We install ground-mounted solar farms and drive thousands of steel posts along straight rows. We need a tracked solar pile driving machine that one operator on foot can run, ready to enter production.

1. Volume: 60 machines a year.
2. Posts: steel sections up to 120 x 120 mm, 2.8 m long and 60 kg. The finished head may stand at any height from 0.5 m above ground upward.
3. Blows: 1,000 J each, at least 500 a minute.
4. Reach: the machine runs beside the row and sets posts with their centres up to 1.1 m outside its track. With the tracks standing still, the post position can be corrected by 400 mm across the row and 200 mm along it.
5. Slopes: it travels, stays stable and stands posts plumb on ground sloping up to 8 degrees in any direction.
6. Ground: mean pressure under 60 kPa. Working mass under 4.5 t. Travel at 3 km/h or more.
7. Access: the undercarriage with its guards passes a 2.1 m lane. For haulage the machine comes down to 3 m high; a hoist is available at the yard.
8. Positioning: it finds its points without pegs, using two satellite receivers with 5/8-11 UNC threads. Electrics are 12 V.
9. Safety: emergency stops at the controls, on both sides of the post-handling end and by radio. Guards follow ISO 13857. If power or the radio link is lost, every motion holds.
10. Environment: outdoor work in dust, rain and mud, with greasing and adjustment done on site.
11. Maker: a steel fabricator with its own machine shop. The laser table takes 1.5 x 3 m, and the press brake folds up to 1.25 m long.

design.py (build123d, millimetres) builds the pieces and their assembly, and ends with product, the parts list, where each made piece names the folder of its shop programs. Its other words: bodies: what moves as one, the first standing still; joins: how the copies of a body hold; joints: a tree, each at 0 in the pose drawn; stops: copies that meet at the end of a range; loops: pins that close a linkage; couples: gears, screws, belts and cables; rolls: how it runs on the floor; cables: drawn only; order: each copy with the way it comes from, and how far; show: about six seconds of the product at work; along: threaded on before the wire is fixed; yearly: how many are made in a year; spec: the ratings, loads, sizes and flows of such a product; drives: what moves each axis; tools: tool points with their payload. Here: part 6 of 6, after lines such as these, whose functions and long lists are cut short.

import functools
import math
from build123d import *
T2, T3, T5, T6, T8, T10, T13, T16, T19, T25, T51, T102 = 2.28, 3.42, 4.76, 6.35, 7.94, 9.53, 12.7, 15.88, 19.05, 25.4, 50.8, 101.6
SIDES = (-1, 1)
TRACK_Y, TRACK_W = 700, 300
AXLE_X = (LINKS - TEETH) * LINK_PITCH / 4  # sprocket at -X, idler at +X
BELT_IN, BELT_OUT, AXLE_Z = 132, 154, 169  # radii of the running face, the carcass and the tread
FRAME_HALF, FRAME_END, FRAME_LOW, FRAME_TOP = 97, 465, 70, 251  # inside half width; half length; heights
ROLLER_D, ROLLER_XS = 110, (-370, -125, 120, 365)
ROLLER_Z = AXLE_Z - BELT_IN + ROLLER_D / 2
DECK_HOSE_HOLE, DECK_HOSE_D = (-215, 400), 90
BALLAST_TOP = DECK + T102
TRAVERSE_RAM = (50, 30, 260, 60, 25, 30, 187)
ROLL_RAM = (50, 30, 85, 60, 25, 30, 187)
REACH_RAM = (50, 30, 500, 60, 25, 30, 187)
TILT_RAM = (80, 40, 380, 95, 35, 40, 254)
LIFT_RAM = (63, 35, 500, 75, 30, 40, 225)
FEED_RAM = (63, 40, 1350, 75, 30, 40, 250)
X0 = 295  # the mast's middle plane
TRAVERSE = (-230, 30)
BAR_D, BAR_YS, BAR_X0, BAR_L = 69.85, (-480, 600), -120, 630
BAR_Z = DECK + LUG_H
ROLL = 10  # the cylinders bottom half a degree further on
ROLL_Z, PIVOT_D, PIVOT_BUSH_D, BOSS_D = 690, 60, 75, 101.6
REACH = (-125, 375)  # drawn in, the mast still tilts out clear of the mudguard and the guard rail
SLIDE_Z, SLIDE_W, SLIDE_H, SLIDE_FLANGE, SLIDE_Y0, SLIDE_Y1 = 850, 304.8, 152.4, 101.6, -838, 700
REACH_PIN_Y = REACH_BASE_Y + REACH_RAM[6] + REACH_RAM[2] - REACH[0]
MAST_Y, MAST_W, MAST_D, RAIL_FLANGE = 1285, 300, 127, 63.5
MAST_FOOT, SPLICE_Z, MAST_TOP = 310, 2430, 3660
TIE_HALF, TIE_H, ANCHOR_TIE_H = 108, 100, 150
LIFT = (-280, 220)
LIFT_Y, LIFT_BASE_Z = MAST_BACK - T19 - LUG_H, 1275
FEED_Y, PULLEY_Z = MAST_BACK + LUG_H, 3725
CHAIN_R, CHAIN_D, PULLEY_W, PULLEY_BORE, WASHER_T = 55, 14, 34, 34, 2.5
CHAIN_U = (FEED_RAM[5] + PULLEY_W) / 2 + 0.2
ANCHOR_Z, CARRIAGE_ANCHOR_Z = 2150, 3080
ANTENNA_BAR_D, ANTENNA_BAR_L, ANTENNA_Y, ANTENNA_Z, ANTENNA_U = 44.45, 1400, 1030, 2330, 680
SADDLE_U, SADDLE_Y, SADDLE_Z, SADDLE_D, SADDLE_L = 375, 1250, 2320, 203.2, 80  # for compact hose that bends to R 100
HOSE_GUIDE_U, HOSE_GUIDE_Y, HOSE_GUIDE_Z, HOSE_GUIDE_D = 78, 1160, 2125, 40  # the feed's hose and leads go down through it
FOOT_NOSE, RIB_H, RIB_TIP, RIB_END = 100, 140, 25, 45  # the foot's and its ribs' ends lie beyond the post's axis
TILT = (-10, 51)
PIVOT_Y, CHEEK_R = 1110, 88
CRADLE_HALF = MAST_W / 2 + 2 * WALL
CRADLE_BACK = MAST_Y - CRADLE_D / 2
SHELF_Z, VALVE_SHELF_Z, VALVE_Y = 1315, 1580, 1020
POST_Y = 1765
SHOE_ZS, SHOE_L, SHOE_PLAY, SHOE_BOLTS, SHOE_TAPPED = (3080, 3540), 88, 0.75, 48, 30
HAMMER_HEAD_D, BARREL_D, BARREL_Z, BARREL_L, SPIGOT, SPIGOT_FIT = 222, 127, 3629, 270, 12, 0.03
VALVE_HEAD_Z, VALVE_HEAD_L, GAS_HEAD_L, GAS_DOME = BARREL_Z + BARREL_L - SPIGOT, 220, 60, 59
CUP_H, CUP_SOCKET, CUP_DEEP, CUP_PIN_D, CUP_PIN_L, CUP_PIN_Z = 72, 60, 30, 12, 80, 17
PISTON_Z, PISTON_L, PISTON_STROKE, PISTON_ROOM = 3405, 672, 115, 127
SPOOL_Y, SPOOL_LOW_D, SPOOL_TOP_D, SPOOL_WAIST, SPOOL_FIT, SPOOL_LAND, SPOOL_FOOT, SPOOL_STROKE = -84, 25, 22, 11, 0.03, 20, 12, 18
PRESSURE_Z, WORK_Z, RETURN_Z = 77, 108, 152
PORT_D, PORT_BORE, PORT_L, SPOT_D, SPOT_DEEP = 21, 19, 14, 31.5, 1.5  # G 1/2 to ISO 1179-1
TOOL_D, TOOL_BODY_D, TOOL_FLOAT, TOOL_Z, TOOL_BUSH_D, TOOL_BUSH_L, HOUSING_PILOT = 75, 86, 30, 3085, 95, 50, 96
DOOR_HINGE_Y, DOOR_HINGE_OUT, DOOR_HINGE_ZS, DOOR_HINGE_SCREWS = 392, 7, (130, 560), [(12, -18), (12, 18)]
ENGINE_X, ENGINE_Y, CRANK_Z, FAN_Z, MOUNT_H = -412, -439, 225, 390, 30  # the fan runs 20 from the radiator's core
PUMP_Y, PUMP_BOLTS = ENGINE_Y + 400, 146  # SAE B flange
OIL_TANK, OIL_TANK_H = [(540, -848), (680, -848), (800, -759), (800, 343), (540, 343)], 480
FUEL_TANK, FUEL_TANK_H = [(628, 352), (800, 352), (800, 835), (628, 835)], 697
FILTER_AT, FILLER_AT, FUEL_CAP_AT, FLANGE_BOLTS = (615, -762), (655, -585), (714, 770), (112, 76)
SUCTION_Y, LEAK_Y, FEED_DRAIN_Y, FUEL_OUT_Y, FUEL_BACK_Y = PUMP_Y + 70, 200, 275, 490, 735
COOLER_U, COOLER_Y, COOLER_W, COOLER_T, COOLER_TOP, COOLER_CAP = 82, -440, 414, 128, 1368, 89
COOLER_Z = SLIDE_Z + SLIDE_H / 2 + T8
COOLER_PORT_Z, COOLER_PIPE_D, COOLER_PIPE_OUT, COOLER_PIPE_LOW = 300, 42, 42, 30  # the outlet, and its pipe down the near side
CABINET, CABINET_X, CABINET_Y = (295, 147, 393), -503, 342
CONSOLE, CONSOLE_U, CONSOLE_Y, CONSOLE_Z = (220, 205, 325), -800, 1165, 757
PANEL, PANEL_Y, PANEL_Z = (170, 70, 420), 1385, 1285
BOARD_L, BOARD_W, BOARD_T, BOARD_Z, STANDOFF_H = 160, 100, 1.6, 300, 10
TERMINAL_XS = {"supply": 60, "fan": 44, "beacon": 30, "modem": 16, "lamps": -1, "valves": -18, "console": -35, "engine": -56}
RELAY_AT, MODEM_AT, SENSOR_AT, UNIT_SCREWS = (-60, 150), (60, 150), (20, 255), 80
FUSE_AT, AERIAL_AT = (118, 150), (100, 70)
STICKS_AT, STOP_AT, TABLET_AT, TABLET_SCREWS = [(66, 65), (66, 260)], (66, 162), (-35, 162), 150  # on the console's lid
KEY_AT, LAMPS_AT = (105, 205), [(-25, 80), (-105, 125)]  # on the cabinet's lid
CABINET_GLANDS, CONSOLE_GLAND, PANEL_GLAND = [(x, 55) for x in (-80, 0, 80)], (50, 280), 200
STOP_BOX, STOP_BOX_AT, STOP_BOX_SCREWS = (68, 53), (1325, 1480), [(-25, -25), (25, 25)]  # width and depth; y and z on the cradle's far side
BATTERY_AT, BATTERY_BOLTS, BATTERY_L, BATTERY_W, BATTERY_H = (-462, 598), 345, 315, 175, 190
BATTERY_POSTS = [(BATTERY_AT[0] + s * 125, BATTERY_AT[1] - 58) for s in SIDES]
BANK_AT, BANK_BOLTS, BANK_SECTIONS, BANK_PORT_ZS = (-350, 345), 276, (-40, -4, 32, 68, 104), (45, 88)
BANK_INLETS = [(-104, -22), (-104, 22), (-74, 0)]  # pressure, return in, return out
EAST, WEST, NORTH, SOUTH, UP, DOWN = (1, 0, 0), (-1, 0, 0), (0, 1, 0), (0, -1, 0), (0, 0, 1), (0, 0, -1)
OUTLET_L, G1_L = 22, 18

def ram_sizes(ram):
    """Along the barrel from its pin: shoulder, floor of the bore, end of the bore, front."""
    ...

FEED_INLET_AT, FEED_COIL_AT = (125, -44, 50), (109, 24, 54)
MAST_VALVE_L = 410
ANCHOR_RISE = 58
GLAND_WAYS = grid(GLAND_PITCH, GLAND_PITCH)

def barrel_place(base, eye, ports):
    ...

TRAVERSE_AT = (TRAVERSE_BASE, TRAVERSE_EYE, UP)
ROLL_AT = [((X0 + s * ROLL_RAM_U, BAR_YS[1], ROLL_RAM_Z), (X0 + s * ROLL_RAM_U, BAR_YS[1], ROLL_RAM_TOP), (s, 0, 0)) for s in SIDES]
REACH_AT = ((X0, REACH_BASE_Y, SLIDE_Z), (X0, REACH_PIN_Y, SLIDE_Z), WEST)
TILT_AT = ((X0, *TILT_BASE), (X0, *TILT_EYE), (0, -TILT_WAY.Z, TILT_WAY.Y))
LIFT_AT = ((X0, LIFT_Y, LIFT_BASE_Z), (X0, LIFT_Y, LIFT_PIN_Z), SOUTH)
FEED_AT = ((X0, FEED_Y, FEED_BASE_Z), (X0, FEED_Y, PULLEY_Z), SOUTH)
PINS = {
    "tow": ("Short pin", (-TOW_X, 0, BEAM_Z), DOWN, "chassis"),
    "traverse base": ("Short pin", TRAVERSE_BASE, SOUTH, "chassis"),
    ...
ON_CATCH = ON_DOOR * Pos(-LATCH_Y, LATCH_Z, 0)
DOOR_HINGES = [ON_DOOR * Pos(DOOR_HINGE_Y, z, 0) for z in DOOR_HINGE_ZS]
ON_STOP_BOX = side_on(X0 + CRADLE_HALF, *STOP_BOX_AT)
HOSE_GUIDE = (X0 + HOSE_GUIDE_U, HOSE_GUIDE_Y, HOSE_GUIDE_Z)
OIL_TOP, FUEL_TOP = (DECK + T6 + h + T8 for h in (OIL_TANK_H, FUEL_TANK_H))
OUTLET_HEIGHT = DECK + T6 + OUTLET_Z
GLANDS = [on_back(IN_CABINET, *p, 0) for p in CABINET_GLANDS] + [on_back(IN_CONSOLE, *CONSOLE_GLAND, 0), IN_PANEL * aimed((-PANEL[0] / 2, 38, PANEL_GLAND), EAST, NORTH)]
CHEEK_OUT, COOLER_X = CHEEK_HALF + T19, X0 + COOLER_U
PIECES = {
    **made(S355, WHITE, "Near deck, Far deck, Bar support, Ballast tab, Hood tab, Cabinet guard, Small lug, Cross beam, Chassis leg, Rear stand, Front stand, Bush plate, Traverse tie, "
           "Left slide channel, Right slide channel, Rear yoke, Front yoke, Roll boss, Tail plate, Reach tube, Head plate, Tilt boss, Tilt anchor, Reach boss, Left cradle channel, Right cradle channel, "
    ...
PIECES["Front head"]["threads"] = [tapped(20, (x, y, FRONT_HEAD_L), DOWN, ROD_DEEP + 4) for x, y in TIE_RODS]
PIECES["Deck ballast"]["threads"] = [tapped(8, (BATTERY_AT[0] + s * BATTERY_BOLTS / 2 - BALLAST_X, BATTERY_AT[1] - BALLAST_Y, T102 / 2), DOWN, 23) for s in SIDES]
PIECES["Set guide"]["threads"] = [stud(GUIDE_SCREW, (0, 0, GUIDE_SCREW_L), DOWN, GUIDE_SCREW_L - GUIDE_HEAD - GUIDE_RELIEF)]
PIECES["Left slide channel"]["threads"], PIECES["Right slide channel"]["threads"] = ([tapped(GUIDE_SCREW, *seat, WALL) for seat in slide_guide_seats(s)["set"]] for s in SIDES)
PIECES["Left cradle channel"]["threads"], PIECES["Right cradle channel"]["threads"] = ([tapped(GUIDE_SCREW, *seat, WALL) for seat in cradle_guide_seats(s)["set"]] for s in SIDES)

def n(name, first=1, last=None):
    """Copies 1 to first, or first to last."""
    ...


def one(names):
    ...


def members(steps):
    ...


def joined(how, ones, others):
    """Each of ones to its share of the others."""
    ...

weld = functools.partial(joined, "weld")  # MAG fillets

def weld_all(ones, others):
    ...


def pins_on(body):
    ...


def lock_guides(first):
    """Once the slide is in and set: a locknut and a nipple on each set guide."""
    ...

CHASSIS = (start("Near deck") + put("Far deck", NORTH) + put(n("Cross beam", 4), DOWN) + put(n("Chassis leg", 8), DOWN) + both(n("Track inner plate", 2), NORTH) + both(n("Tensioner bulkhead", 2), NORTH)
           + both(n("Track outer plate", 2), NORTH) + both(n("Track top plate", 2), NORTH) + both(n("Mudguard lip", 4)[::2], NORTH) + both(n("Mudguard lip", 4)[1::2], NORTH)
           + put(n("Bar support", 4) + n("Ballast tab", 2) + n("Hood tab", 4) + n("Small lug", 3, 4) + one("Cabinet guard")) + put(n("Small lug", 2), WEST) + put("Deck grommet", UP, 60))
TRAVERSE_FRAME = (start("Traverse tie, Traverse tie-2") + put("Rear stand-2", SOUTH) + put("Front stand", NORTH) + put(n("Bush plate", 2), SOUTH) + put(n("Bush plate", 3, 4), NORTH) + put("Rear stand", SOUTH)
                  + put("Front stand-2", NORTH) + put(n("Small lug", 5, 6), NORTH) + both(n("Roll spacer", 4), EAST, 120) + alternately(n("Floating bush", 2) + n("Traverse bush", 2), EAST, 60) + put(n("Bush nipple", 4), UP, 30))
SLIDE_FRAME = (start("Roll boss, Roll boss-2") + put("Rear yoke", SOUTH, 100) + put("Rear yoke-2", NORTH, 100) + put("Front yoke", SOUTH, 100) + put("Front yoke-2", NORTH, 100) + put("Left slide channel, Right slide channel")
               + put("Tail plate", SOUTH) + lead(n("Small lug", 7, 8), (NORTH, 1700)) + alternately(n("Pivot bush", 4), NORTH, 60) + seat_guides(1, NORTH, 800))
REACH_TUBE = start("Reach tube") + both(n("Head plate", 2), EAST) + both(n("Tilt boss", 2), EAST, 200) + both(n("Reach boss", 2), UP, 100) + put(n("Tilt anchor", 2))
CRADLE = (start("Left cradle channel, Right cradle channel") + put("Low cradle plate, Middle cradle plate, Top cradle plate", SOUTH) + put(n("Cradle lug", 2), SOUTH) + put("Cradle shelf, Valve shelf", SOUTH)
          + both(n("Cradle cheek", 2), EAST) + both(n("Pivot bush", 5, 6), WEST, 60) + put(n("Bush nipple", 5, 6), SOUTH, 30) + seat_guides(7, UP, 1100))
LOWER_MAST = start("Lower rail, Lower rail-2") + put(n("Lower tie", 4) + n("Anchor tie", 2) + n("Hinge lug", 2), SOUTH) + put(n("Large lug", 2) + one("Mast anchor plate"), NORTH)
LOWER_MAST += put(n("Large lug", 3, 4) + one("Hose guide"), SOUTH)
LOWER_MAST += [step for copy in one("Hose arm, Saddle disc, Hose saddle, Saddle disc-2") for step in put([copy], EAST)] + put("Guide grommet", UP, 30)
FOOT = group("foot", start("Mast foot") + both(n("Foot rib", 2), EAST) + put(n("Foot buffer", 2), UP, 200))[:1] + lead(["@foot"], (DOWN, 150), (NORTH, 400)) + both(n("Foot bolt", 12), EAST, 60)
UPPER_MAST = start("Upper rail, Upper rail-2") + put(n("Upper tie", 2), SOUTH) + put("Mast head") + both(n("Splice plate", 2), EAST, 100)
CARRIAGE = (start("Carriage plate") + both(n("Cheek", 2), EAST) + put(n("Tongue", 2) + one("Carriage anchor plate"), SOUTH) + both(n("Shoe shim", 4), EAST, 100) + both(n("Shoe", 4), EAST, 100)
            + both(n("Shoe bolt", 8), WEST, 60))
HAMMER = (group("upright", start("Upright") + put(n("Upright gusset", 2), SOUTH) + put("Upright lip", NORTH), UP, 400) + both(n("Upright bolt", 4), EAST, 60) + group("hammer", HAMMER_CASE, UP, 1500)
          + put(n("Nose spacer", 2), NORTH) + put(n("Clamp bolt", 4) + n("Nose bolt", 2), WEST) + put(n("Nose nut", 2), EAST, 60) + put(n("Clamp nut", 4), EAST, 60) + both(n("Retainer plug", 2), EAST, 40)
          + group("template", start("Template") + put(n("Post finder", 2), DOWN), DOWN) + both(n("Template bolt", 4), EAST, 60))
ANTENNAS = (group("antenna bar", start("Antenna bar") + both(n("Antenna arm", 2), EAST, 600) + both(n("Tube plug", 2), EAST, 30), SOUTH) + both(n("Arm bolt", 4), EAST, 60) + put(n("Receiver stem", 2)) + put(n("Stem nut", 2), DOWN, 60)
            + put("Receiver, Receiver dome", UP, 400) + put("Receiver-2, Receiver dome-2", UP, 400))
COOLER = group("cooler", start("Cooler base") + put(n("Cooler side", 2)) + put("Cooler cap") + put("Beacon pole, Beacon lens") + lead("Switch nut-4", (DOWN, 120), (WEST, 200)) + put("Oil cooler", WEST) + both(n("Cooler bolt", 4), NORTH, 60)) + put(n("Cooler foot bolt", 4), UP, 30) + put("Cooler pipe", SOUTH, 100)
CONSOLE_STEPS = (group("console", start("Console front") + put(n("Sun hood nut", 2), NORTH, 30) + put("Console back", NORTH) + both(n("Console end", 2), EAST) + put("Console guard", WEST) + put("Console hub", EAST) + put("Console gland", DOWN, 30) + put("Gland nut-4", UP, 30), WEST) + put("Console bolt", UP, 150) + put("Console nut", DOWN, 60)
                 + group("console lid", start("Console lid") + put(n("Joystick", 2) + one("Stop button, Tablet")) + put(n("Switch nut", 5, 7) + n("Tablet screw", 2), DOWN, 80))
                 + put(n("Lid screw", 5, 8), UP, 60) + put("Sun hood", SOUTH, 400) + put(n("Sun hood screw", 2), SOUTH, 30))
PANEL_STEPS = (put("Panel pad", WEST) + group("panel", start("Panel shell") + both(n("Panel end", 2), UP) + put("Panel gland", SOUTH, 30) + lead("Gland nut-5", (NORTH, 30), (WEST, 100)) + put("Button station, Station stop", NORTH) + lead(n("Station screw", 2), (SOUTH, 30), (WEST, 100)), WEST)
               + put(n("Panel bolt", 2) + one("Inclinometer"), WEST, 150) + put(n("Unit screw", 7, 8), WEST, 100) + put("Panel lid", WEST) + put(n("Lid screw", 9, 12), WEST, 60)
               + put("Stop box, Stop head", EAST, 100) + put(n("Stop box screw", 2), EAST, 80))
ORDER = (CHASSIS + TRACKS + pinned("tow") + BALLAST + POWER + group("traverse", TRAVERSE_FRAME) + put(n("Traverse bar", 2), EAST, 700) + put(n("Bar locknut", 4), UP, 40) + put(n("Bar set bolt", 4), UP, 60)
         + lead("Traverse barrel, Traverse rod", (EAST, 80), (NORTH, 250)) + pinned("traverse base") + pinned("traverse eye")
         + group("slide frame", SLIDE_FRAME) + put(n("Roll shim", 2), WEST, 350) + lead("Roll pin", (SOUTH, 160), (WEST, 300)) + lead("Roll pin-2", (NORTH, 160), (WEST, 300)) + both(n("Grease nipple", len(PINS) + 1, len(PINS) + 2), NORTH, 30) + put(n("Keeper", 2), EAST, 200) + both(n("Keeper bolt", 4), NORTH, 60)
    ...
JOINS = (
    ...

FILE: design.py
    weld("Near deck", "Far deck") + weld_all(n("Cross beam", 4), "Near deck, Far deck") + weld(n("Chassis leg", 8), 2 * n("Cross beam", 2, 3)) + weld(n("Chassis leg", 8), n("Track inner plate", 2))
    + [join for piece in ("Track inner plate", "Track outer plate") for other in ("Track top plate", "Tensioner bulkhead") for join in weld(n(piece, 2), n(other, 2))]
    + weld(n("Mudguard lip", 2) + n("Bar support", 2) + n("Ballast tab", 2) + n("Hood tab", 2), "Near deck")
    + weld(n("Mudguard lip", 3, 4) + n("Bar support", 3, 4) + n("Hood tab", 3, 4) + n("Small lug", 3, 4) + one("Cabinet guard"), "Far deck") + weld(n("Small lug", 2), "Cross beam")
    + weld(n("Guard arm", 4), n("Guard rail", 2)) + weld(n("Guard arm", 4), n("Guard foot", 4))
    + weld(n("Hood post", 2), "Near hood side, Far hood side") + weld("Near hood side, Far hood side, Hood rail", "Hood roof") + weld_all(n("Hood post", 2), "Hood rail, Door frame") + weld("Hood rail", "Door frame")
    + [join for tank in ("Oil", "Fuel") for join in weld_all(f"{tank} tank front, {tank} tank back", f"{tank} tank floor, {tank} tank lid") + weld(f"{tank} tank front", f"{tank} tank back")]
    + weld(n("Tank boss", 4), "Oil tank front, Fuel tank front") + weld(n("Tank boss", 5, 6), "Oil tank floor, Fuel tank floor") + weld("Suction pad", "Oil tank front")
    + weld("Tank baffle", "Oil tank floor, Oil tank front, Oil tank back") + weld(n("Hinge leaf", 2), "Hood door") + weld("Cabinet floor, Cabinet top", "Cabinet shell") + weld(n("Panel end", 2), "Panel shell")
    + weld("Console front", "Console back") + weld_all(n("Console end", 2), "Console front, Console back") + weld("Console guard, Console hub", n("Console end", 2)) + weld_all(n("Cooler side", 2), "Cooler base, Cooler cap")
    + weld_all(n("Traverse tie", 2), "Rear stand-2, Front stand") + weld_all(n("Bush plate", 2), n("Rear stand", 2)) + weld_all(n("Bush plate", 3, 4), n("Front stand", 2)) + weld(n("Small lug", 5, 6), "Front stand-2")
    + weld(n("Rear yoke", 2) + n("Front yoke", 2), n("Roll boss", 2)) + weld_all(n("Rear yoke", 2) + n("Front yoke", 2) + one("Tail plate"), "Left slide channel, Right slide channel") + weld(n("Small lug", 7, 8), "Tail plate")
    + weld(n("Head plate", 2) + n("Tilt anchor", 2) + n("Reach boss", 2), "Reach tube") + weld(n("Head plate", 2), n("Tilt boss", 2))
    + weld_all("Low cradle plate, Middle cradle plate, Top cradle plate", "Left cradle channel, Right cradle channel") + weld(n("Cradle cheek", 2), "Left cradle channel, Right cradle channel")
    + weld(n("Cradle lug", 2) + one("Cradle shelf"), "Middle cradle plate") + weld("Valve shelf", "Top cradle plate")
    + weld_all(n("Lower tie", 4) + n("Anchor tie", 2), n("Lower rail", 2)) + weld(n("Large lug", 4), n("Anchor tie", 2)) + weld("Mast anchor plate, Hose guide", "Lower tie-4")
    + weld(n("Foot rib", 2), "Mast foot") + weld_all(n("Upper tie", 2) + one("Mast head"), n("Upper rail", 2)) + weld(n("Antenna arm", 2), "Antenna bar")
    + weld("Lower rail-2, Saddle disc", "Hose arm") + weld(n("Saddle disc", 2), "Hose saddle")
    + weld(n("Cheek", 2) + n("Tongue", 2) + one("Carriage anchor plate"), "Carriage plate") + weld(n("Upright gusset", 2) + one("Upright lip"), "Upright")
    + weld(n("Hinge lug", 2), n("Lower rail", 2)) + weld(n("Splice plate", 2), n("Upper rail", 2)) + weld(n("Roll spacer", 4), 2 * n("Front stand", 2)) + weld(n("Post finder", 2), "Template")
    + joined("press", n("Floating bush", 2) + n("Traverse bush", 2), n("Bush plate", 4)) + joined("press", n("Pivot bush", 4), n("Roll boss", 2)) + joined("press", n("Pivot bush", 5, 6), n("Cradle cheek", 2))
    + joined("press", n("Tool bush", 2), "Front head") + joined("press", "Tool", "Driving cup") + joined("press", n("Tube plug", 2), "Antenna bar") + joined("press", n("Pulley bush", 2), n("Pulley", 2))
    # The expander plugs and the spring pin are drawn at their holes' size, and grip by spreading
    + joined("press", n("Cylinder plug", 2) + n("Head plug", 2), "Hammer cylinder, Valve head") + joined("press", "Cup pin", "Driving cup, Tool")
    + joined("press", "Cylinder dowel", "Hammer cylinder") + joined("press", n("Splice dowel", 2), n("Splice plate", 2)) + joined("press", n("Sun hood nut", 2), "Console front") + joined("press", n("Guard nut", 6), "Hood roof")
    + joined("clamp", n("Silencer band", 2), "Silencer") + joined("clamp", "Main fuse", "Battery"))

TRACK_SIDES = ("near", "far")
MOVING_IN_HAMMER = one("Tool, Driving cup, Cup pin, Piston, Spool")
BODIES = {
    "chassis": members(CHASSIS),
    **{f"{side} sprocket": one(f"Sprocket-{k}, Travel hub-{k}") + n("Sprocket screw", 8 * k - 7, 8 * k) for k, side in enumerate(TRACK_SIDES, 1)},
    **{f"{side} idler": [f"Idler wheel-{k}"] for k, side in enumerate(TRACK_SIDES, 1)},
    **{f"roller {k}": [f"Roller shell-{k}"] for k in range(1, 9)},
    "traverse": members(TRAVERSE_FRAME) + pins_on("traverse") + n("Roll pin", 2) + n("Roll shim", 2) + n("Keeper", 2) + n("Keeper bolt", 4) + n("Grease nipple", len(PINS) + 1, len(PINS) + 2) + one("Traverse rod"),
    **{f"roll {part} {k}": [f"Roll {part}-{k}"] for k in (1, 2) for part in ("barrel", "rod")},
    "slide frame": members(SLIDE_FRAME + COOLER + lock_guides(1)) + pins_on("slide frame") + one("Reach barrel"),
    "reach tube": members(REACH_TUBE + CONSOLE_STEPS) + pins_on("reach tube") + one("Reach rod, Tilt shaft") + n("Shaft bolt", 2) + n("Shaft nut", 2),
    "tilt barrel": one("Tilt barrel"), "tilt rod": one("Tilt rod"),
    "cradle": members(CRADLE + PANEL_STEPS + lock_guides(7)) + pins_on("cradle") + one("Lift barrel, Mast valve") + n("Valve bolt", 2),
    "mast": members(LOWER_MAST + FOOT + UPPER_MAST + ANTENNAS) + pins_on("mast") + one("Lift rod, Feed barrel, Feed valve") + n("Splice dowel", 2) + n("Splice bolt", 8) + n("Rail nipple", 2) + n("Chain anchor", 2) + n("Anchor nut", 2) + n("Anchor nut", 5, 6),
    "crosshead": one("Feed rod, Chain keeper") + n("Chain keeper bolt", 2) + n("Pulley washer", 2) + pins_on("crosshead"),
    **{f"pulley {k}": one(f"Pulley-{k}, Pulley bush-{k}") for k in (1, 2)},
    "carriage": [copy for copy in members(CARRIAGE + HAMMER) if copy not in MOVING_IN_HAMMER] + n("Chain anchor", 3, 4) + n("Anchor nut", 3, 4) + n("Anchor nut", 7, 8),
    "tool": MOVING_IN_HAMMER[:3], "piston": one("Piston"), "spool": one("Spool"),
    "door": one("Hood door, Door handle, Catch body, Catch nut") + n("Hinge leaf", 2) + n("Handle screw", 2),
    "door catch": one("Door catch, Catch cam, Catch screw"),
}


def joint(name, kind, on, moves, point, axis, span=None, **more):
    return {"name": name, "type": kind, "on": on, "moves": moves, "at": list(point), "axis": list(axis), **({"range": list(span)} if span else {}), **more}


def ram_joints(name, on, ram, place, axis, swing):
    """A cylinder that swings on its pins."""
    base, eye, _ = place
    along = Vector(eye) - Vector(base)
    out = along.length - ram[2] - ram[6]
    barrel, plunger = (name.format(part) for part in ("barrel", "rod"))
    return [joint(barrel, "hinge", on, barrel, base, axis, (-swing, swing)), joint(plunger, "slide", barrel, plunger, eye, along.normalized(), (-out, ram[2] - out))]


FEED = 2 * FEED_RAM[2]
JOINTS = [
    *[joint(f"{side} track", "hinge", "chassis", f"{side} sprocket", (-AXLE_X, s * TRACK_Y, AXLE_Z), NORTH) for side, s in zip(TRACK_SIDES, SIDES)],
    *[joint(f"{side} idler", "hinge", "chassis", f"{side} idler", (AXLE_X, s * TRACK_Y, AXLE_Z), NORTH) for side, s in zip(TRACK_SIDES, SIDES)],
    *[joint(f"roller {k}", "hinge", "chassis", f"roller {k}", point, NORTH) for k, point in enumerate([(x, s * TRACK_Y, ROLLER_Z) for s in SIDES for x in ROLLER_XS], 1)],
    joint("traverse", "slide", "chassis", "traverse", (X0, BAR_YS[1], BAR_Z), EAST, TRAVERSE),
    joint("slide roll", "hinge", "traverse", "slide frame", (X0, BAR_YS[1], ROLL_Z), NORTH, (-ROLL, ROLL)),
    *[j for k in (1, 2) for j in ram_joints(f"roll {{}} {k}", "traverse", ROLL_RAM, ROLL_AT[k - 1], NORTH, 10)],
    joint("reach", "slide", "slide frame", "reach tube", (X0, REACH_PIN_Y, SLIDE_Z), NORTH, REACH),
    joint("tilt", "hinge", "reach tube", "cradle", (X0, PIVOT_Y, SLIDE_Z), EAST, TILT),
    *ram_joints("tilt {}", "reach tube", TILT_RAM, TILT_AT, EAST, 15),
    joint("lift", "slide", "cradle", "mast", (X0, MAST_Y, LIFT_BASE_Z), UP, LIFT),
    joint("feed", "slide", "mast", "carriage", (X0, MAST_Y, SHOE_ZS[0]), UP, (-FEED, 0)),
    joint("crosshead", "slide", "mast", "crosshead", FEED_AT[1], UP, (-FEED_RAM[2], 0)),
    *[joint(f"pulley {k}", "hinge", "crosshead", f"pulley {k}", (X0 + s * CHAIN_U, FEED_Y, PULLEY_Z), EAST) for k, s in enumerate(SIDES, 1)],
    joint("blow", "slide", "carriage", "piston", (X0, POST_Y, PISTON_Z), UP, (-TOOL_FLOAT, PISTON_ROOM)),
    joint("tool", "slide", "carriage", "tool", (X0, POST_Y, TOOL_Z), UP, (0, TOOL_FLOAT), holds_by="load"),
    joint("spool", "slide", "carriage", "spool", (X0, POST_Y + SPOOL_Y, VALVE_HEAD_Z), UP, (0, SPOOL_STROKE), holds_by="load"),
    joint("door", "hinge", "chassis", "door", (DOOR_HINGES[0] * Pos(0, 0, DOOR_HINGE_OUT)).position, UP, (0, 100), after={"door catch": 90}, holds_by="hand"),
    joint("door catch", "hinge", "door", "door catch", ON_CATCH.position, EAST, (0, 90), holds_by=one("Catch body, Door catch")),
]

HOSE, WRAP, LEAD, LIVE = "black rubber", "#e0a61c plastic", "black plastic", "red plastic"


def run(d, finish, *stations):
    """Stations: a body's name, then points on it as (x, y, z) or (x, y, z, way)."""
    points = []
    for station in stations:
        if isinstance(station, str):
            body = station
        else:
            points.append((body, Vector(station[:3]), station[3:]))
    through = []
    for k, (body, point, way) in enumerate(points):
        around = [(b[1] - a[1]).normalized() for a, b in zip(points[max(k - 1, 0):k + 1], points[max(k - 1, 0) + 1:k + 2])]
        through.append([body, [round(c, 1) for c in point], [round(c, 3) for c in (Vector(way[0]) if way else sum(around, Vector())).normalized()]])
    return {"d": d, "finish": finish, "through": through}


def beside(stations, x=0, y=0, z=0):
    return [s if isinstance(s, str) else (s[0] + x, s[1] + y, s[2] + z, *s[3:]) for s in stations]


def bank_port(section, k):
    return BANK_AT[0] + 59, BANK_AT[1] + BANK_SECTIONS[section], BALLAST_TOP + BANK_PORT_ZS[k], EAST


def bank_inlet(k, way):
    return BANK_AT[0] - BANK_INLETS[k][1], BANK_AT[1] + BANK_INLETS[k][0], BALLAST_TOP + 127, way


def banjo(ram, place, k, side, leaving=False):
    """The side of a cylinder's port block: k is 0 at the base and 1 at the rod's end."""
    _, floor, end, _ = ram_sizes(ram)
    point = (barrel_place(*place) * Pos((floor + 8, end - 8)[k], 0, ram[3] / 2 + 6)).position + Vector(side) * 12
    return (*point, side if leaving else [-c for c in side])


def chain(x):
    back, front = FEED_Y - CHAIN_R, FEED_Y + CHAIN_R
    return run(CHAIN_D, "blackened steel", "mast", (x, back, ANCHOR_Z + ANCHOR_RISE, UP), "crosshead", (x, back, PULLEY_Z, UP), (x, FEED_Y, PULLEY_Z + CHAIN_R, NORTH), (x, front, PULLEY_Z, DOWN),
               "carriage", (x, front, CARRIAGE_ANCHOR_Z + ANCHOR_RISE, DOWN))


def motor_hose(s, k):
    x, y, z = DECK_HOSE_HOLE[0] + 32 * k - 16, DECK_HOSE_HOLE[1] + 14 * s, AXLE_Z + 22 - 44 * k
    under = [(x - 60, y - 130, z + 15), (-420, 240, z, WEST)] if s > 0 else [(x - 20, 250, z + 15), (-420, -240, z, (-1, -1, 0))]
    return run(16, HOSE, "chassis", bank_port(2 + (s > 0), k), (x, y, 470, DOWN), (x, y, 340, DOWN), *under, (-495, s * 370, z, (0, s, 0)), (57 - AXLE_X, s * 460, z, WEST))


def leak_hose(s):
    """From a travel motor's case straight to the tank."""
    x, y = DECK_HOSE_HOLE[0], DECK_HOSE_HOLE[1] + 31 * s
    under = [(-420, 205, 150, EAST), (x - 60, 290, 165)] if s > 0 else [(-420, -215, 140, (1, 1, 0)), (x - 20, 240, 160)]
    return run(10, HOSE, "chassis", (-AXLE_X, s * (TRACK_Y - FRAME_HALF - 170), AXLE_Z, (0, -s, 0)), (-560, s * 320, 160), *under, (x, y, 320, UP), (x, y, 400, UP), (x + 70, y - 30, 440), (0, LEAK_Y + 60 + 8 * s, 410),
               (300, LEAK_Y + 6 * s, 435, EAST), (OIL_TANK[0][0] - OUTLET_L - 40, LEAK_Y + 6 * s, OUTLET_HEIGHT, EAST))


DECK_BUNDLE = ["chassis", (-225, 380, 900, (0.25, 0.8, 0.5)), (-140, 610, 1050), "reach tube", (-25, 850, 1070), (-45, 1020, 950, (0, 0.85, -0.5))]
TO_CRADLE = ["reach tube", (-20, 1130, 935), "cradle", (10, 1215, 1090, UP), (-20, 1150, 1400), (-70, 1050, 1560)]
HAMMER_LOOP = ["mast", (655, 1440, 2225, (-0.5, 0.65, -0.55)), (510, 1660, 2170), (495, 1838, 2500, UP), "carriage", (495, 1697, 2909), (490, 1590, 3130, (0, -0.3, 1))]
MAST_LOOP = ["mast", (270, 1030, 2265, (0.8, -0.1, -0.55)), (486, 975, 2029), "cradle", (585, 930, 1715, DOWN), (437, 960, 1473), (199, 1040, 1470, (-0.9, 0.4, 0))]
VALVE_END, OVER_SADDLE = X0 + MAST_VALVE_L / 2, SADDLE_D / 2 + 12.5
FEED_LOOP = ["cradle", (750, 1040, 1620), (890, 1075, 1880, UP), "mast", (750, 1110, 2110), (600, 1140, 2195), (475, HOSE_GUIDE_Y, 2225, WEST)]
FEED_COIL, FEED_INLET = ((barrel_place(*FEED_AT) * Pos(*point)).position for point in (FEED_COIL_AT, FEED_INLET_AT))
PANEL_HOLE = (X0 - CRADLE_HALF - T25 - 38, PANEL_Y - PANEL[0] / 2, PANEL_Z + PANEL_GLAND)


def hammer_hose(k):
    x, z = X0 + SADDLE_U + 24 + 32 * k, VALVE_HEAD_Z + (PRESSURE_Z, RETURN_Z)[k]
    return run(24, HOSE, "cradle", (VALVE_END, VALVE_Y, VALVE_SHELF_Z + 86 - 34 * k, EAST), (725 + 20 * k, 1060, 1690 - 35 * k), (850 + 30 * k, 1100, 1890, UP), "mast", (x + 45, 1120, 2150),
               (x, SADDLE_Y - OVER_SADDLE, SADDLE_Z, UP), (x, SADDLE_Y, SADDLE_Z + OVER_SADDLE, NORTH), (x, SADDLE_Y + 0.87 * OVER_SADDLE, SADDLE_Z + 0.5 * OVER_SADDLE, (0, 0.5, -0.87)), *beside(HAMMER_LOOP, x=26 * k - 13),
               (457 + 26 * k, 1500, 3560), (380 + 20 * k, 1470 - 20 * k, z - 70), (X0, POST_Y - HAMMER_HEAD_D / 2 + SPOT_DEEP - 40, z, NORTH))


def terminal(name, along=0):
    """On the board's lower edge."""
    return CABINET_X - T3 - STANDOFF_H - BOARD_T - 5, CABINET_Y + TERMINAL_XS[name] + along, BALLAST_TOP + BOARD_Z - BOARD_W / 2 + 2, DOWN


def through_gland(gland, hole, outward=True):
    """Both ends of a cable's straight way through a hole of a gland."""
    way = Plane(GLANDS[gland]).z_dir * (-1 if outward else 1)
    return [(*(GLANDS[gland] * Pos(*GLAND_WAYS[hole], z)).position, tuple(way)) for z in ((25, -34) if outward else (-34, 25))]


def out_of_cabinet(end, gland, hole):
    """From a terminal, down past the units and out through a gland."""
    inside, outside = through_gland(gland, hole)
    return ["chassis", end, (CABINET_X - 115, end[1], inside[2] + 140, DOWN), (CABINET_X - 105, inside[1], inside[2] + 45), inside, outside]


def out_of_relay(height, gland, hole):
    """From the terminals under the safety relay, height above the cabinet's back."""
    inside, outside = through_gland(gland, hole)
    x, y, z = CABINET_X - height, CABINET_Y + RELAY_AT[0], BALLAST_TOP + RELAY_AT[1] + 10 - UNIT_SCREWS / 2
    return ["chassis", (x, y, z, DOWN), (x - 5, (y + inside[1]) / 2, inside[2] + 25), inside, outside]


def into_console(hole, end):
    dx = 8 * hole - 3
    return [*beside(DECK_BUNDLE, x=dx - 5, z=24), (dx - 90, 1190, 900), (dx - 150, 1215, 680), *through_gland(3, hole, False), end]


def into_panel(hole, *end):
    return ["cradle", *through_gland(4, hole, False), *end]


def to_stop_box(side):
    """Across the cradle's back, between two of its plates, and into a gland of the stop box."""
    end = (ON_STOP_BOX * Pos(-STOP_BOX[0] / 2 - 14, side * 12, STOP_BOX[1] / 2)).position
    return [(X0 + s * (CRADLE_HALF - 20), CRADLE_BACK - 10, end.Z, EAST) for s in SIDES] + [(end.X, CRADLE_BACK + 35, end.Z, NORTH), (*end, NORTH)]


def under_unit(place, way):
    """At the lower terminals of a unit in the cabinet."""
    return CABINET_X - 28, CABINET_Y + place[0], BALLAST_TOP + place[1] + 10 - UNIT_SCREWS / 2, way


def lid_unit(x, z):
    """Behind a switch in the cabinet's lid."""
    return CABINET_X - CABINET[1] - T3 + 47, CABINET_Y + x, BALLAST_TOP + z, WEST


def under_console_lid(x, z, deep=47):
    return X0 + CONSOLE_U + z, CONSOLE_Y + x, CONSOLE_Z + CONSOLE[1] + T3 - deep, UP


SENSOR_PLUG = (PANEL_HOLE[0] + 38 - T3 - 20, PANEL_Y + SENSOR_AT[0] - 39, PANEL_Z + SENSOR_AT[1], NORTH)
POSTS = [(x, y, BALLAST_TOP + BATTERY_H + 18) for x, y in BATTERY_POSTS]
SLIDE_TOP = ["chassis", (-130, 300, 720), (-10, 240, 930), "slide frame", (180, 20, 970, SOUTH)]
FUSE_PLUG = (CABINET_X - T3 - 20, CABINET_Y + FUSE_AT[0], BALLAST_TOP + FUSE_AT[1] + UNIT_SCREWS / 2 - 10)

# Oil: the tandem pump's 22 cm3 section (52 l/min) feeds the deck bank: roll, reach, both tracks, traverse. Its 33 cm3 section (80 l/min) feeds the mast valve:
# tilt, lift, feed, hammer. Each block has a relief of 180 bar and a normally open unloading valve. The controller loads one section at a time,
# so that the pump takes 111 N m at most of the engine's 129. The oil returns through the deck bank's cover, the cooler and the filter.
# The motors' cases and the feed drain straight to the tank, so that no back pressure lifts the hammer off the post.
# The feed cylinder's seat valve holds the carriage. Energised, it lets the mast valve lower the carriage, or float it on the post while the hammer runs,
# and the stroke sensor ends the driving at the post's height.
# 12 V rail, battery 80 Ah and alternator 60 A: starter 170 A on its own pair of leads. All else passes the 30 A fuse on the battery and the key switch,
# which feeds the starter's solenoid, the control board (20 A fuse) and, through the 15 A fuse, the safety relay's 25 A contacts.
# Board outputs, each behind its own fuse: cooler fan 8.5 A (15 A), beacon 1 A (2 A), two lamps (0.3 A), the relay's enable (0.5 A), and CAN with 12 V (3 A) for modem,
# valve heads, engine governor, stroke sensor, inclinometer, receivers, display, joysticks and buttons. Board inputs: the engine's oil and heat switches.
# Switched 12 V rail, 10.5 A from the safety relay: the valve blocks (3 A each), the hammer (2 A), the feed's seat valve (1 A) and the fuel solenoid (1.5 A).
# The relay's two channels run, on four-core cables of their own, through the radio receiver's stop contacts (they open on its stop or a lost link)
# and three emergency stops: on the console, in the box on the mast's far side, and in the button station. Any of these, or the board's watchdog, drops the relay,
# so that the engine stops, the pump unloads, the spools centre, the load-holding valves shut and the tracks' spring brakes close.
CABLES = [
    *[chain(X0 + s * CHAIN_U) for s in SIDES],
    # Supply and return
    run(64, HOSE, "chassis", (OIL_TANK[0][0] - T19 - 89, SUCTION_Y, OUTLET_HEIGHT, WEST), (ENGINE_X + 80, SUCTION_Y, OUTLET_HEIGHT, WEST)),
    run(20, HOSE, "chassis", (ENGINE_X, PUMP_Y + 160, 697, UP), (-370, 173, 778), (-328, 241, 697, DOWN), bank_inlet(0, DOWN)),
    run(26, HOSE, "chassis", (ENGINE_X, PUMP_Y + 70, 697, UP), (-345, 110, 830), (-285, 230, 845), *beside(DECK_BUNDLE + TO_CRADLE, x=15), (X0 - MAST_VALVE_L / 2, VALVE_Y, VALVE_SHELF_Z + 52, EAST)),
    run(26, HOSE, "chassis", bank_inlet(1, UP), (-330, 275, 790), *beside(DECK_BUNDLE + TO_CRADLE, x=-15), (X0 - MAST_VALVE_L / 2, VALVE_Y, VALVE_SHELF_Z + 86, EAST)),
    run(22, HOSE, "chassis", (OIL_TANK[0][0] - OUTLET_L - 40, FEED_DRAIN_Y, OUTLET_HEIGHT, WEST), (0, FEED_DRAIN_Y, OUTLET_HEIGHT, WEST), (-190, 260, 620, UP), *beside(DECK_BUNDLE + TO_CRADLE, y=14, z=-26),
        (X0 - MAST_VALVE_L / 2, VALVE_Y, VALVE_SHELF_Z + 18, EAST)),
    run(86, WRAP, *DECK_BUNDLE),
    run(33, HOSE, "chassis", bank_inlet(2, UP), (-270, 290, 790), (-90, 270, 980), "slide frame", (195, 0, 1040), (225, -170, 985), (COOLER_X - 42, COOLER_Y + 175, COOLER_Z + 30, EAST)),
    run(33, HOSE, "slide frame", (COOLER_X - 35, COOLER_Y - COOLER_W / 2 - COOLER_PIPE_OUT, COOLER_Z + COOLER_PIPE_LOW, WEST), (285, -750, 985, SOUTH), (370, -830, 1010, EAST), "chassis", (500, -660, 1090, NORTH), (560, -470, 1020, (0.4, 0, -1)),
        (597, -590, OIL_TOP + 32, SOUTH), (FILTER_AT[0] - 18, FILTER_AT[1] + 62, OIL_TOP + 30, SOUTH)),
    # Tracks, traverse, roll and reach
    *[motor_hose(s, k) for s in SIDES for k in (0, 1)], *[leak_hose(s) for s in SIDES],
    run(12, HOSE, "chassis", bank_port(4, 0), (-248, 495, 537, NORTH), (-248, 640, 530, NORTH), banjo(TRAVERSE_RAM, TRAVERSE_AT, 0, SOUTH)),
    run(12, HOSE, "chassis", bank_port(4, 1), (-248, 495, 580, NORTH), (-248, 700, 580, NORTH), (-150, 790, 560), banjo(TRAVERSE_RAM, TRAVERSE_AT, 1, WEST)),
    *[run(12, HOSE, "chassis", bank_port(0, k), (-130, 310, 560 + 70 * k), "roll barrel 1", (5, 440, 640 + 120 * k), banjo(ROLL_RAM, ROLL_AT[0], k, SOUTH)) for k in (0, 1)],
    *[run(12, HOSE, "roll barrel 1", banjo(ROLL_RAM, ROLL_AT[0], k, NORTH, True), "traverse", (100, 745 + 20 * k, 670 + 70 * k), (490, 745 + 20 * k, 740 - 70 * k), "roll barrel 2", banjo(ROLL_RAM, ROLL_AT[1], 1 - k, NORTH)) for k in (0, 1)],

    run(12, HOSE, "chassis", bank_port(1, 0), *beside(SLIDE_TOP, y=35), (170, -660, 955, SOUTH), (205, -775, 970), (251, -795, 920, DOWN), (242, -770, 862), banjo(REACH_RAM, REACH_AT, 0, SOUTH)),
    run(12, HOSE, "chassis", bank_port(1, 1), *beside(SLIDE_TOP, y=35, z=16), (184, -640, 962, SOUTH), (212, -740, 975), (252, -760, 920, DOWN), (232, -725, 872), (225, -620, 860, NORTH), banjo(REACH_RAM, REACH_AT, 1, SOUTH)),
    # Tilt, lift, feed and hammer
    run(12, HOSE, "cradle", (175, VALVE_Y, 1750, UP), (110, 990, 1805), (45, 950, 1700, DOWN), (100, 880, 1380), "tilt barrel", (190, 690, 1210), banjo(TILT_RAM, TILT_AT, 1, WEST)),
    run(12, HOSE, "cradle", (255, VALVE_Y, 1750, UP), (140, 975, 1830), (25, 930, 1700, DOWN), (80, 860, 1360), "tilt barrel", (190, 560, 1150), (205, 290, 1075), banjo(TILT_RAM, TILT_AT, 0, WEST)),
    run(12, HOSE, "cradle", (335, VALVE_Y, 1750, UP), (375, 1065, 1835, UP), banjo(LIFT_RAM, LIFT_AT, 1, EAST)),
    run(12, HOSE, "cradle", (415, VALVE_Y, 1750, UP), (415, 975, 1795, SOUTH), (415, 930, 1750, DOWN), (415, 935, 1540), (385, 1060, 1385), banjo(LIFT_RAM, LIFT_AT, 0, EAST)),
    run(22, HOSE, "cradle", (VALVE_END, VALVE_Y, VALVE_SHELF_Z + 18, EAST), *FEED_LOOP, *beside([(*HOSE_GUIDE, DOWN)], x=4), (FEED_INLET.X, 1240, 1900, DOWN), (*FEED_INLET, DOWN)),
    hammer_hose(0), hammer_hose(1), run(56, WRAP, *HAMMER_LOOP),
    # Fuel and coolant
    run(12, HOSE, "chassis", (FUEL_TANK[0][0] - OUTLET_L - 40, FUEL_OUT_Y, OUTLET_HEIGHT, WEST), (440, 420, 410), (300, 150, 398, (-1, -0.6, 0)), (-100, 80, 398, WEST), (-480, 80, 398, WEST), (-630, -180, 480), (-620, -310, 700), (-570, -349, 755)),
    run(10, HOSE, "chassis", (FUEL_TANK[0][0] - OUTLET_L - 40, FUEL_BACK_Y, OUTLET_HEIGHT, WEST), (530, 680, 410, SOUTH), (525, 520, 398, SOUTH), (420, 425, 398), (285, 160, 398, (-1, -0.6, 0)), (-100, 94, 398, WEST), (-490, 94, 398, WEST),
        (-645, -180, 480), (-632, -305, 720), (-570, -349, 785)),
    run(30, HOSE, "chassis", (ENGINE_X, ENGINE_Y - 240, 994, SOUTH), (ENGINE_X, -783, 1020, SOUTH)),
    run(30, HOSE, "chassis", (ENGINE_X + 80, ENGINE_Y - 230, 490, SOUTH), (ENGINE_X + 80, -783, 480, SOUTH)),
    # Battery
    run(12, LIVE, "chassis", (*POSTS[1], UP), (-390, 480, 775), (-430, 250, 830), (-420, 120, 880), (-260, -40, 830), (-225, -230, 780), (-250, -300, 723)),
    run(12, LEAD, "chassis", (*POSTS[0], UP), (-520, 525, 770), (-465, 440, 800), (-480, 200, 830), (-490, -20, 840), (-470, -150, 783)),
    run(6, LIVE, "chassis", lid_unit(*KEY_AT)[:3] + (EAST,), (-575, 440, 620), *through_gland(2, 0), (-440, 460, 650), (-410, 505, 745), (POSTS[1][0] - 51, POSTS[1][1], POSTS[1][2] + 12, DOWN)),
    run(6, LEAD, *out_of_cabinet(terminal("supply", -2.5), 2, 1), (-445, 470, 650), (-500, 520, 745), (-560, 535, 745), (*POSTS[0], DOWN)),
    # In the cabinet
    run(6, LIVE, "chassis", terminal("supply", 2.5), (-555, 435, 700), lid_unit(*KEY_AT)),
    run(5, LIVE, "chassis", lid_unit(*KEY_AT)[:3] + (EAST,), (-560, 462, 712), (FUSE_PLUG[0], FUSE_PLUG[1] + 5, FUSE_PLUG[2], DOWN)),
    run(5, LIVE, "chassis", (FUSE_PLUG[0], FUSE_PLUG[1] - 5, FUSE_PLUG[2], UP), (-560, 420, 715), (-575, 320, 715), (-575, CABINET_Y + RELAY_AT[0], BALLAST_TOP + RELAY_AT[1] + UNIT_SCREWS / 2 - 10, DOWN)),
    run(3, LEAD, "chassis", (CABINET_X - T3 - 30, CABINET_Y + MODEM_AT[0], BALLAST_TOP + MODEM_AT[1] + UNIT_SCREWS / 2 - 10, UP), (-570, 410, 740),
        (CABINET_X - AERIAL_AT[1], CABINET_Y + AERIAL_AT[0], BALLAST_TOP + CABINET[2] - 12, UP)),
    run(4, LEAD, "chassis", terminal("lamps", 3.5), (-560, 325, 700), (-572, 317, 610), lid_unit(*LAMPS_AT[0])),
    run(4, LEAD, "chassis", terminal("lamps", -3.5), (-560, 290, 715), (-570, 240, 680), lid_unit(*LAMPS_AT[1])),
    run(6, LEAD, "chassis", terminal("engine", -6), (-526, 225, 690, DOWN), (CABINET_X - T3 - 20, CABINET_Y + RELAY_AT[0] - 32.5, BALLAST_TOP + RELAY_AT[1], NORTH)),
    run(5, LEAD, "chassis", terminal("modem"), (-526, 338, 680, DOWN), (CABINET_X - T3 - 20, CABINET_Y + MODEM_AT[0] - 42, BALLAST_TOP + MODEM_AT[1], NORTH)),
    # From the cabinet
    run(8, LEAD, *out_of_cabinet(terminal("engine", 2), 0, 0), (-440, 240, 680), (-470, 200, 770), (-560, 60, 800), (-625, -150, 820), (-600, -330, 850), (-570, -400, 820, DOWN)),
    run(8, LEAD, *out_of_cabinet(terminal("valves", -4), 0, 1), (-430, 290, 600), (-380, 305, 640, EAST)),
    run(6, LEAD, "chassis", (BANK_AT[0], BANK_AT[1] + BANK_SECTIONS[0], BALLAST_TOP + 170, UP), (-440, 215, 780), (-550, 60, 810), (-612, -150, 830), (-590, -330, 858), (-570, -420, 820, DOWN)),
    run(7, LEAD, *out_of_cabinet(terminal("fan"), 2, 2), (-440, 400, 660), (-330, 370, 730), *beside(SLIDE_TOP, y=35, z=32), (190, -250, 1020), (230, -400, 1085), (COOLER_X - 82, COOLER_Y, 1105, EAST)),
    run(5, LEAD, *out_of_cabinet(terminal("beacon"), 1, 2), (-440, 370, 670), (-330, 355, 740), *beside(SLIDE_TOP, y=35, z=44), (200, -250, 1040), (245, -380, 1180), (300, -440, 1262, (0.8, 0, 0.3)), (COOLER_X - 25, COOLER_Y, 1290), (COOLER_X, COOLER_Y, COOLER_TOP - 14, UP)),
    run(8, LEAD, *out_of_cabinet(terminal("console"), 1, 0), (-445, 330, 690), (-330, 320, 830), *into_console(0, under_console_lid(*TABLET_AT, 0))),
    *[run(4, LEAD, "reach tube", under_console_lid(*TABLET_AT, 0)[:3] + (DOWN,), (X0 + CONSOLE_U + (z + TABLET_AT[1]) / 2, CONSOLE_Y + (x + TABLET_AT[0]) / 2, 865), under_console_lid(x, z)) for x, z in STICKS_AT],
    run(8, LEAD, *out_of_cabinet(terminal("valves", 4), 1, 1), (-440, 345, 690), (-330, 335, 820), *beside(DECK_BUNDLE, x=5, z=-24), *beside(TO_CRADLE[:-1], y=-26), (20, 990, 1560), (120, 920, 1700), (175, VALVE_Y - 48, VALVE_SHELF_Z + 135, NORTH)),
    # Starting, the stop loop and the switched rail
    run(4, LIVE, "chassis", lid_unit(*KEY_AT)[:3] + (EAST,), (-580, 445, 615), *through_gland(2, 3), (-435, 420, 660), (-445, 250, 815), (-410, 120, 865), (-265, -40, 815), (-232, -200, 770), (-255, -260, 725)),
    run(5, LEAD, *out_of_relay(85, 1, 3), (-440, 355, 690), (-330, 345, 825), *into_console(1, under_console_lid(*STOP_AT))),
    run(5, LEAD, "reach tube", under_console_lid(*STOP_AT)[:3] + (DOWN,), *through_gland(3, 2), (-150, 1235, 670), (-80, 1225, 880), "cradle", (25, 1225, 1090, UP), (40, 1180, 1370), *to_stop_box(-1)),
    run(5, LEAD, "cradle", (PANEL_HOLE[0], PANEL_Y + PANEL[0] / 2, PANEL_Z + 183, SOUTH), (PANEL_HOLE[0], 1420, PANEL_Z + 183, SOUTH), *through_gland(4, 3), (80, 1210, 1492), *to_stop_box(1)),
    run(5, LEAD, "chassis", under_unit(MODEM_AT, DOWN), (CABINET_X - 28, CABINET_Y, BALLAST_TOP + MODEM_AT[1] - 62, SOUTH), under_unit(RELAY_AT, UP)),
    run(5, LIVE, *out_of_relay(55, 0, 2), (-432, 280, 610), (-380, 305, 650, EAST)),
    run(5, LIVE, *out_of_relay(70, 0, 3), (-435, 235, 670), (-465, 200, 760), (-555, 60, 790), (-618, -150, 810), (-595, -330, 845), (-570, -380, 820, DOWN)),
    run(5, LIVE, "chassis", (BANK_AT[0], BANK_AT[1] + BANK_SECTIONS[1], BALLAST_TOP + 170, UP), (-320, 340, 800), *beside(DECK_BUNDLE, x=14, z=-24), *beside(TO_CRADLE[:-1], y=-34), (20, 980, 1560), (150, 900, 1700),
        (335, VALVE_Y - 48, VALVE_SHELF_Z + 135, NORTH)),
    # On the mast
    *[run(d, finish, "cradle", (415 + k, VALVE_Y - 48, VALVE_SHELF_Z + 135, SOUTH), (560, 965 - k, 1660), *beside(FEED_LOOP, y=k, z=18), *beside([(*HOSE_GUIDE, DOWN)], x=-11, y=k), (325, 1212, 2010 + k),
          (245, 1240 + k, 1860, DOWN), (245, 1240 + k, 950, DOWN), (*(FEED_COIL + (0, k, 0)), EAST)) for d, finish, k in ((4, LIVE, -4), (7, LEAD, 3))],  # the seat valve's switched lead; its return, and CAN for the stroke sensor
    run(6, LEAD, "cradle", (255, VALVE_Y - 48, VALVE_SHELF_Z + 135, SOUTH), (190, 900, 1640), (90, 1000, 1500), *into_panel(1, (65, 1335, 1525), SENSOR_PLUG)),
    run(5, LEAD, "cradle", SENSOR_PLUG[:3] + (SOUTH,), (52, 1335, 1505), (PANEL_HOLE[0], 1420, PANEL_Z + 177, NORTH), (PANEL_HOLE[0], PANEL_Y + PANEL[0] / 2, PANEL_Z + 177, NORTH)),
    *[run(6, LEAD, "mast", (X0 + s * (ANTENNA_U - 35), ANTENNA_Y - 25, 2424, DOWN), (X0 + s * (ANTENNA_U - 90), 998, 2335), (X0 + s * 300, 985, 2325, (-s, 0, 0)),
          *([(260, 985, 2340, WEST), (200, 1010, 2315, (0, 0.6, -0.8))] if s > 0 else [(170, 985, 2320)]), *beside(MAST_LOOP, z=4 * s), (85, 1140, 1480 + 4 * s), *into_panel(1 + s, (66, 1335, 1520), SENSOR_PLUG)) for s in SIDES],
    run(25, WRAP, *MAST_LOOP),
]

ABOVE_LAND = [X0, POST_Y - 50, VALVE_HEAD_Z + WORK_Z]


def hammer_port(z):
    return [X0, POST_Y - HAMMER_HEAD_D / 2 + 8, VALVE_HEAD_Z + z]


product = {
    "name": "Tracked solar pile driver",
    "yearly": 60,
    "pieces": PIECES,
    "bodies": BODIES,
    "joins": JOINS,
    "joints": JOINTS,
    "stops": [{"joint": "feed", "at": -FEED, "between": ["Cheek-1", "Mast foot-1"]}],
    "loops": [*[{"between": [f"roll rod {k}", "slide frame"], "at": ram[1], "axis": NORTH} for k, ram in enumerate(ROLL_AT, 1)], {"between": ["tilt rod", "cradle"], "at": TILT_AT[1], "axis": EAST}],
    "couples": [*[{"follows": f"{side} idler", "drive": f"{side} track", "between": [f"Idler wheel-{k}", f"Sprocket-{k}"], "belt": f"Track-{k}"} for k, side in enumerate(TRACK_SIDES, 1)],
                *[{"follows": f"roller {k}", "drive": f"{TRACK_SIDES[k > 4]} track", "between": [f"Roller shell-{k}", f"Sprocket-{1 + (k > 4)}"], "belt": f"Track-{1 + (k > 4)}"} for k in range(1, 9)],
                # It is the cylinder's crosshead that drives the carriage, by the two chains, which also turn the pulleys
                {"follows": "crosshead", "drive": "feed", "ratio": 0.5, "cable": True}],
    "rolls": {"along": EAST, "wheels": [[f"{side} track", f"Sprocket-{k}"] for k, side in enumerate(TRACK_SIDES, 1)]},
    # A track drive gives 2000 N m after its losses at 180 bar, where the relief opens, so it has no higher peak
    "drives": [*[{"joint": f"{side} track", "by": [f"Travel motor-{k}", f"Travel hub-{k}"], "rated": 2000, "peak": 2000, "speed": 380, "brake": True} for k, side in enumerate(TRACK_SIDES, 1)],
               # A cylinder's brake is its load-holding valve. Roll has two cylinders, of which one is named. The feed cylinder only lifts:
               # the carriage follows the post down with its own 3.6 kN, twice the hammer's mean recoil
               *[{"joint": "slide roll" if name == "Roll" else name.lower(), "by": [f"{name} barrel-1", f"{name} rod-1"], "rated": rated, "peak": peak, "speed": speed, "brake": True}
                 for name, rated, peak, speed in (("Traverse", 22000, 22600, 50), ("Roll", 10000, 13000, 3), ("Reach", 22000, 22600, 80), ("Tilt", 15000, 20000, 4), ("Lift", 38000, 38700, 100), ("Feed", 25000, 28000, 400))],
               # Oil lifts the piston and nitrogen fires it; it times itself through the spool once the hammer's valve is open
               {"joint": "blow", "by": ["Hammer cylinder-1", "Piston-1"], "rated": 15000, "peak": 16700, "speed": 10200}],
    "tools": [{"on": "Driving cup-1", "at": [X0, POST_Y, TOOL_Z + CUP_DEEP - CUP_H], "payload_kg": 60}],
    "cables": CABLES,
    "order": ORDER,
    "show": [{"move": {"roll": 500}, "seconds": 1},
             {"move": {"traverse": -150, "reach": 150, "slide roll": 4, "tilt": 8}, "seconds": 1}, {"move": {"slide roll": 0, "tilt": 0, "lift": -250}, "seconds": 0.8}, {"move": {"feed": -500, "tool": TOOL_FLOAT}, "seconds": 0.6},
             *[step for k in range(1, 5) for step in ({"move": {"blow": PISTON_STROKE, "spool": SPOOL_STROKE}, "seconds": 0.25}, {"move": {"blow": 0, "spool": 0, "feed": -500 - 280 * k}, "seconds": 0.15})],
             {"move": {"feed": 0, "tool": 0, "lift": 0, "reach": 0, "traverse": 0}, "seconds": 1.2}],
    "spec": {"grams": 3830000,  # estimate: 4,000 kg in working order, less oil and fuel
             "volts": 12,
             "loads": [{"in": "Hammer cylinder-1", "bar": 180}, {"on": "Mast foot-1", "newtons": 14700, "way": UP, "at": [X0 + TIE_HALF, POST_Y + FOOT_NOSE - 20, MAST_FOOT - T19]}],
             "flows": [{"of": "oil", "bar": 170, "in": hammer_port(PRESSURE_Z), "out": ABOVE_LAND, "open": {"spool": SPOOL_STROKE}, "shut": {"spool": 0}, "bore": 8},
                       {"of": "oil", "bar": 170, "in": ABOVE_LAND, "out": hammer_port(RETURN_Z), "open": {"spool": 0}, "shut": {"spool": SPOOL_STROKE}, "bore": 6}]},
}
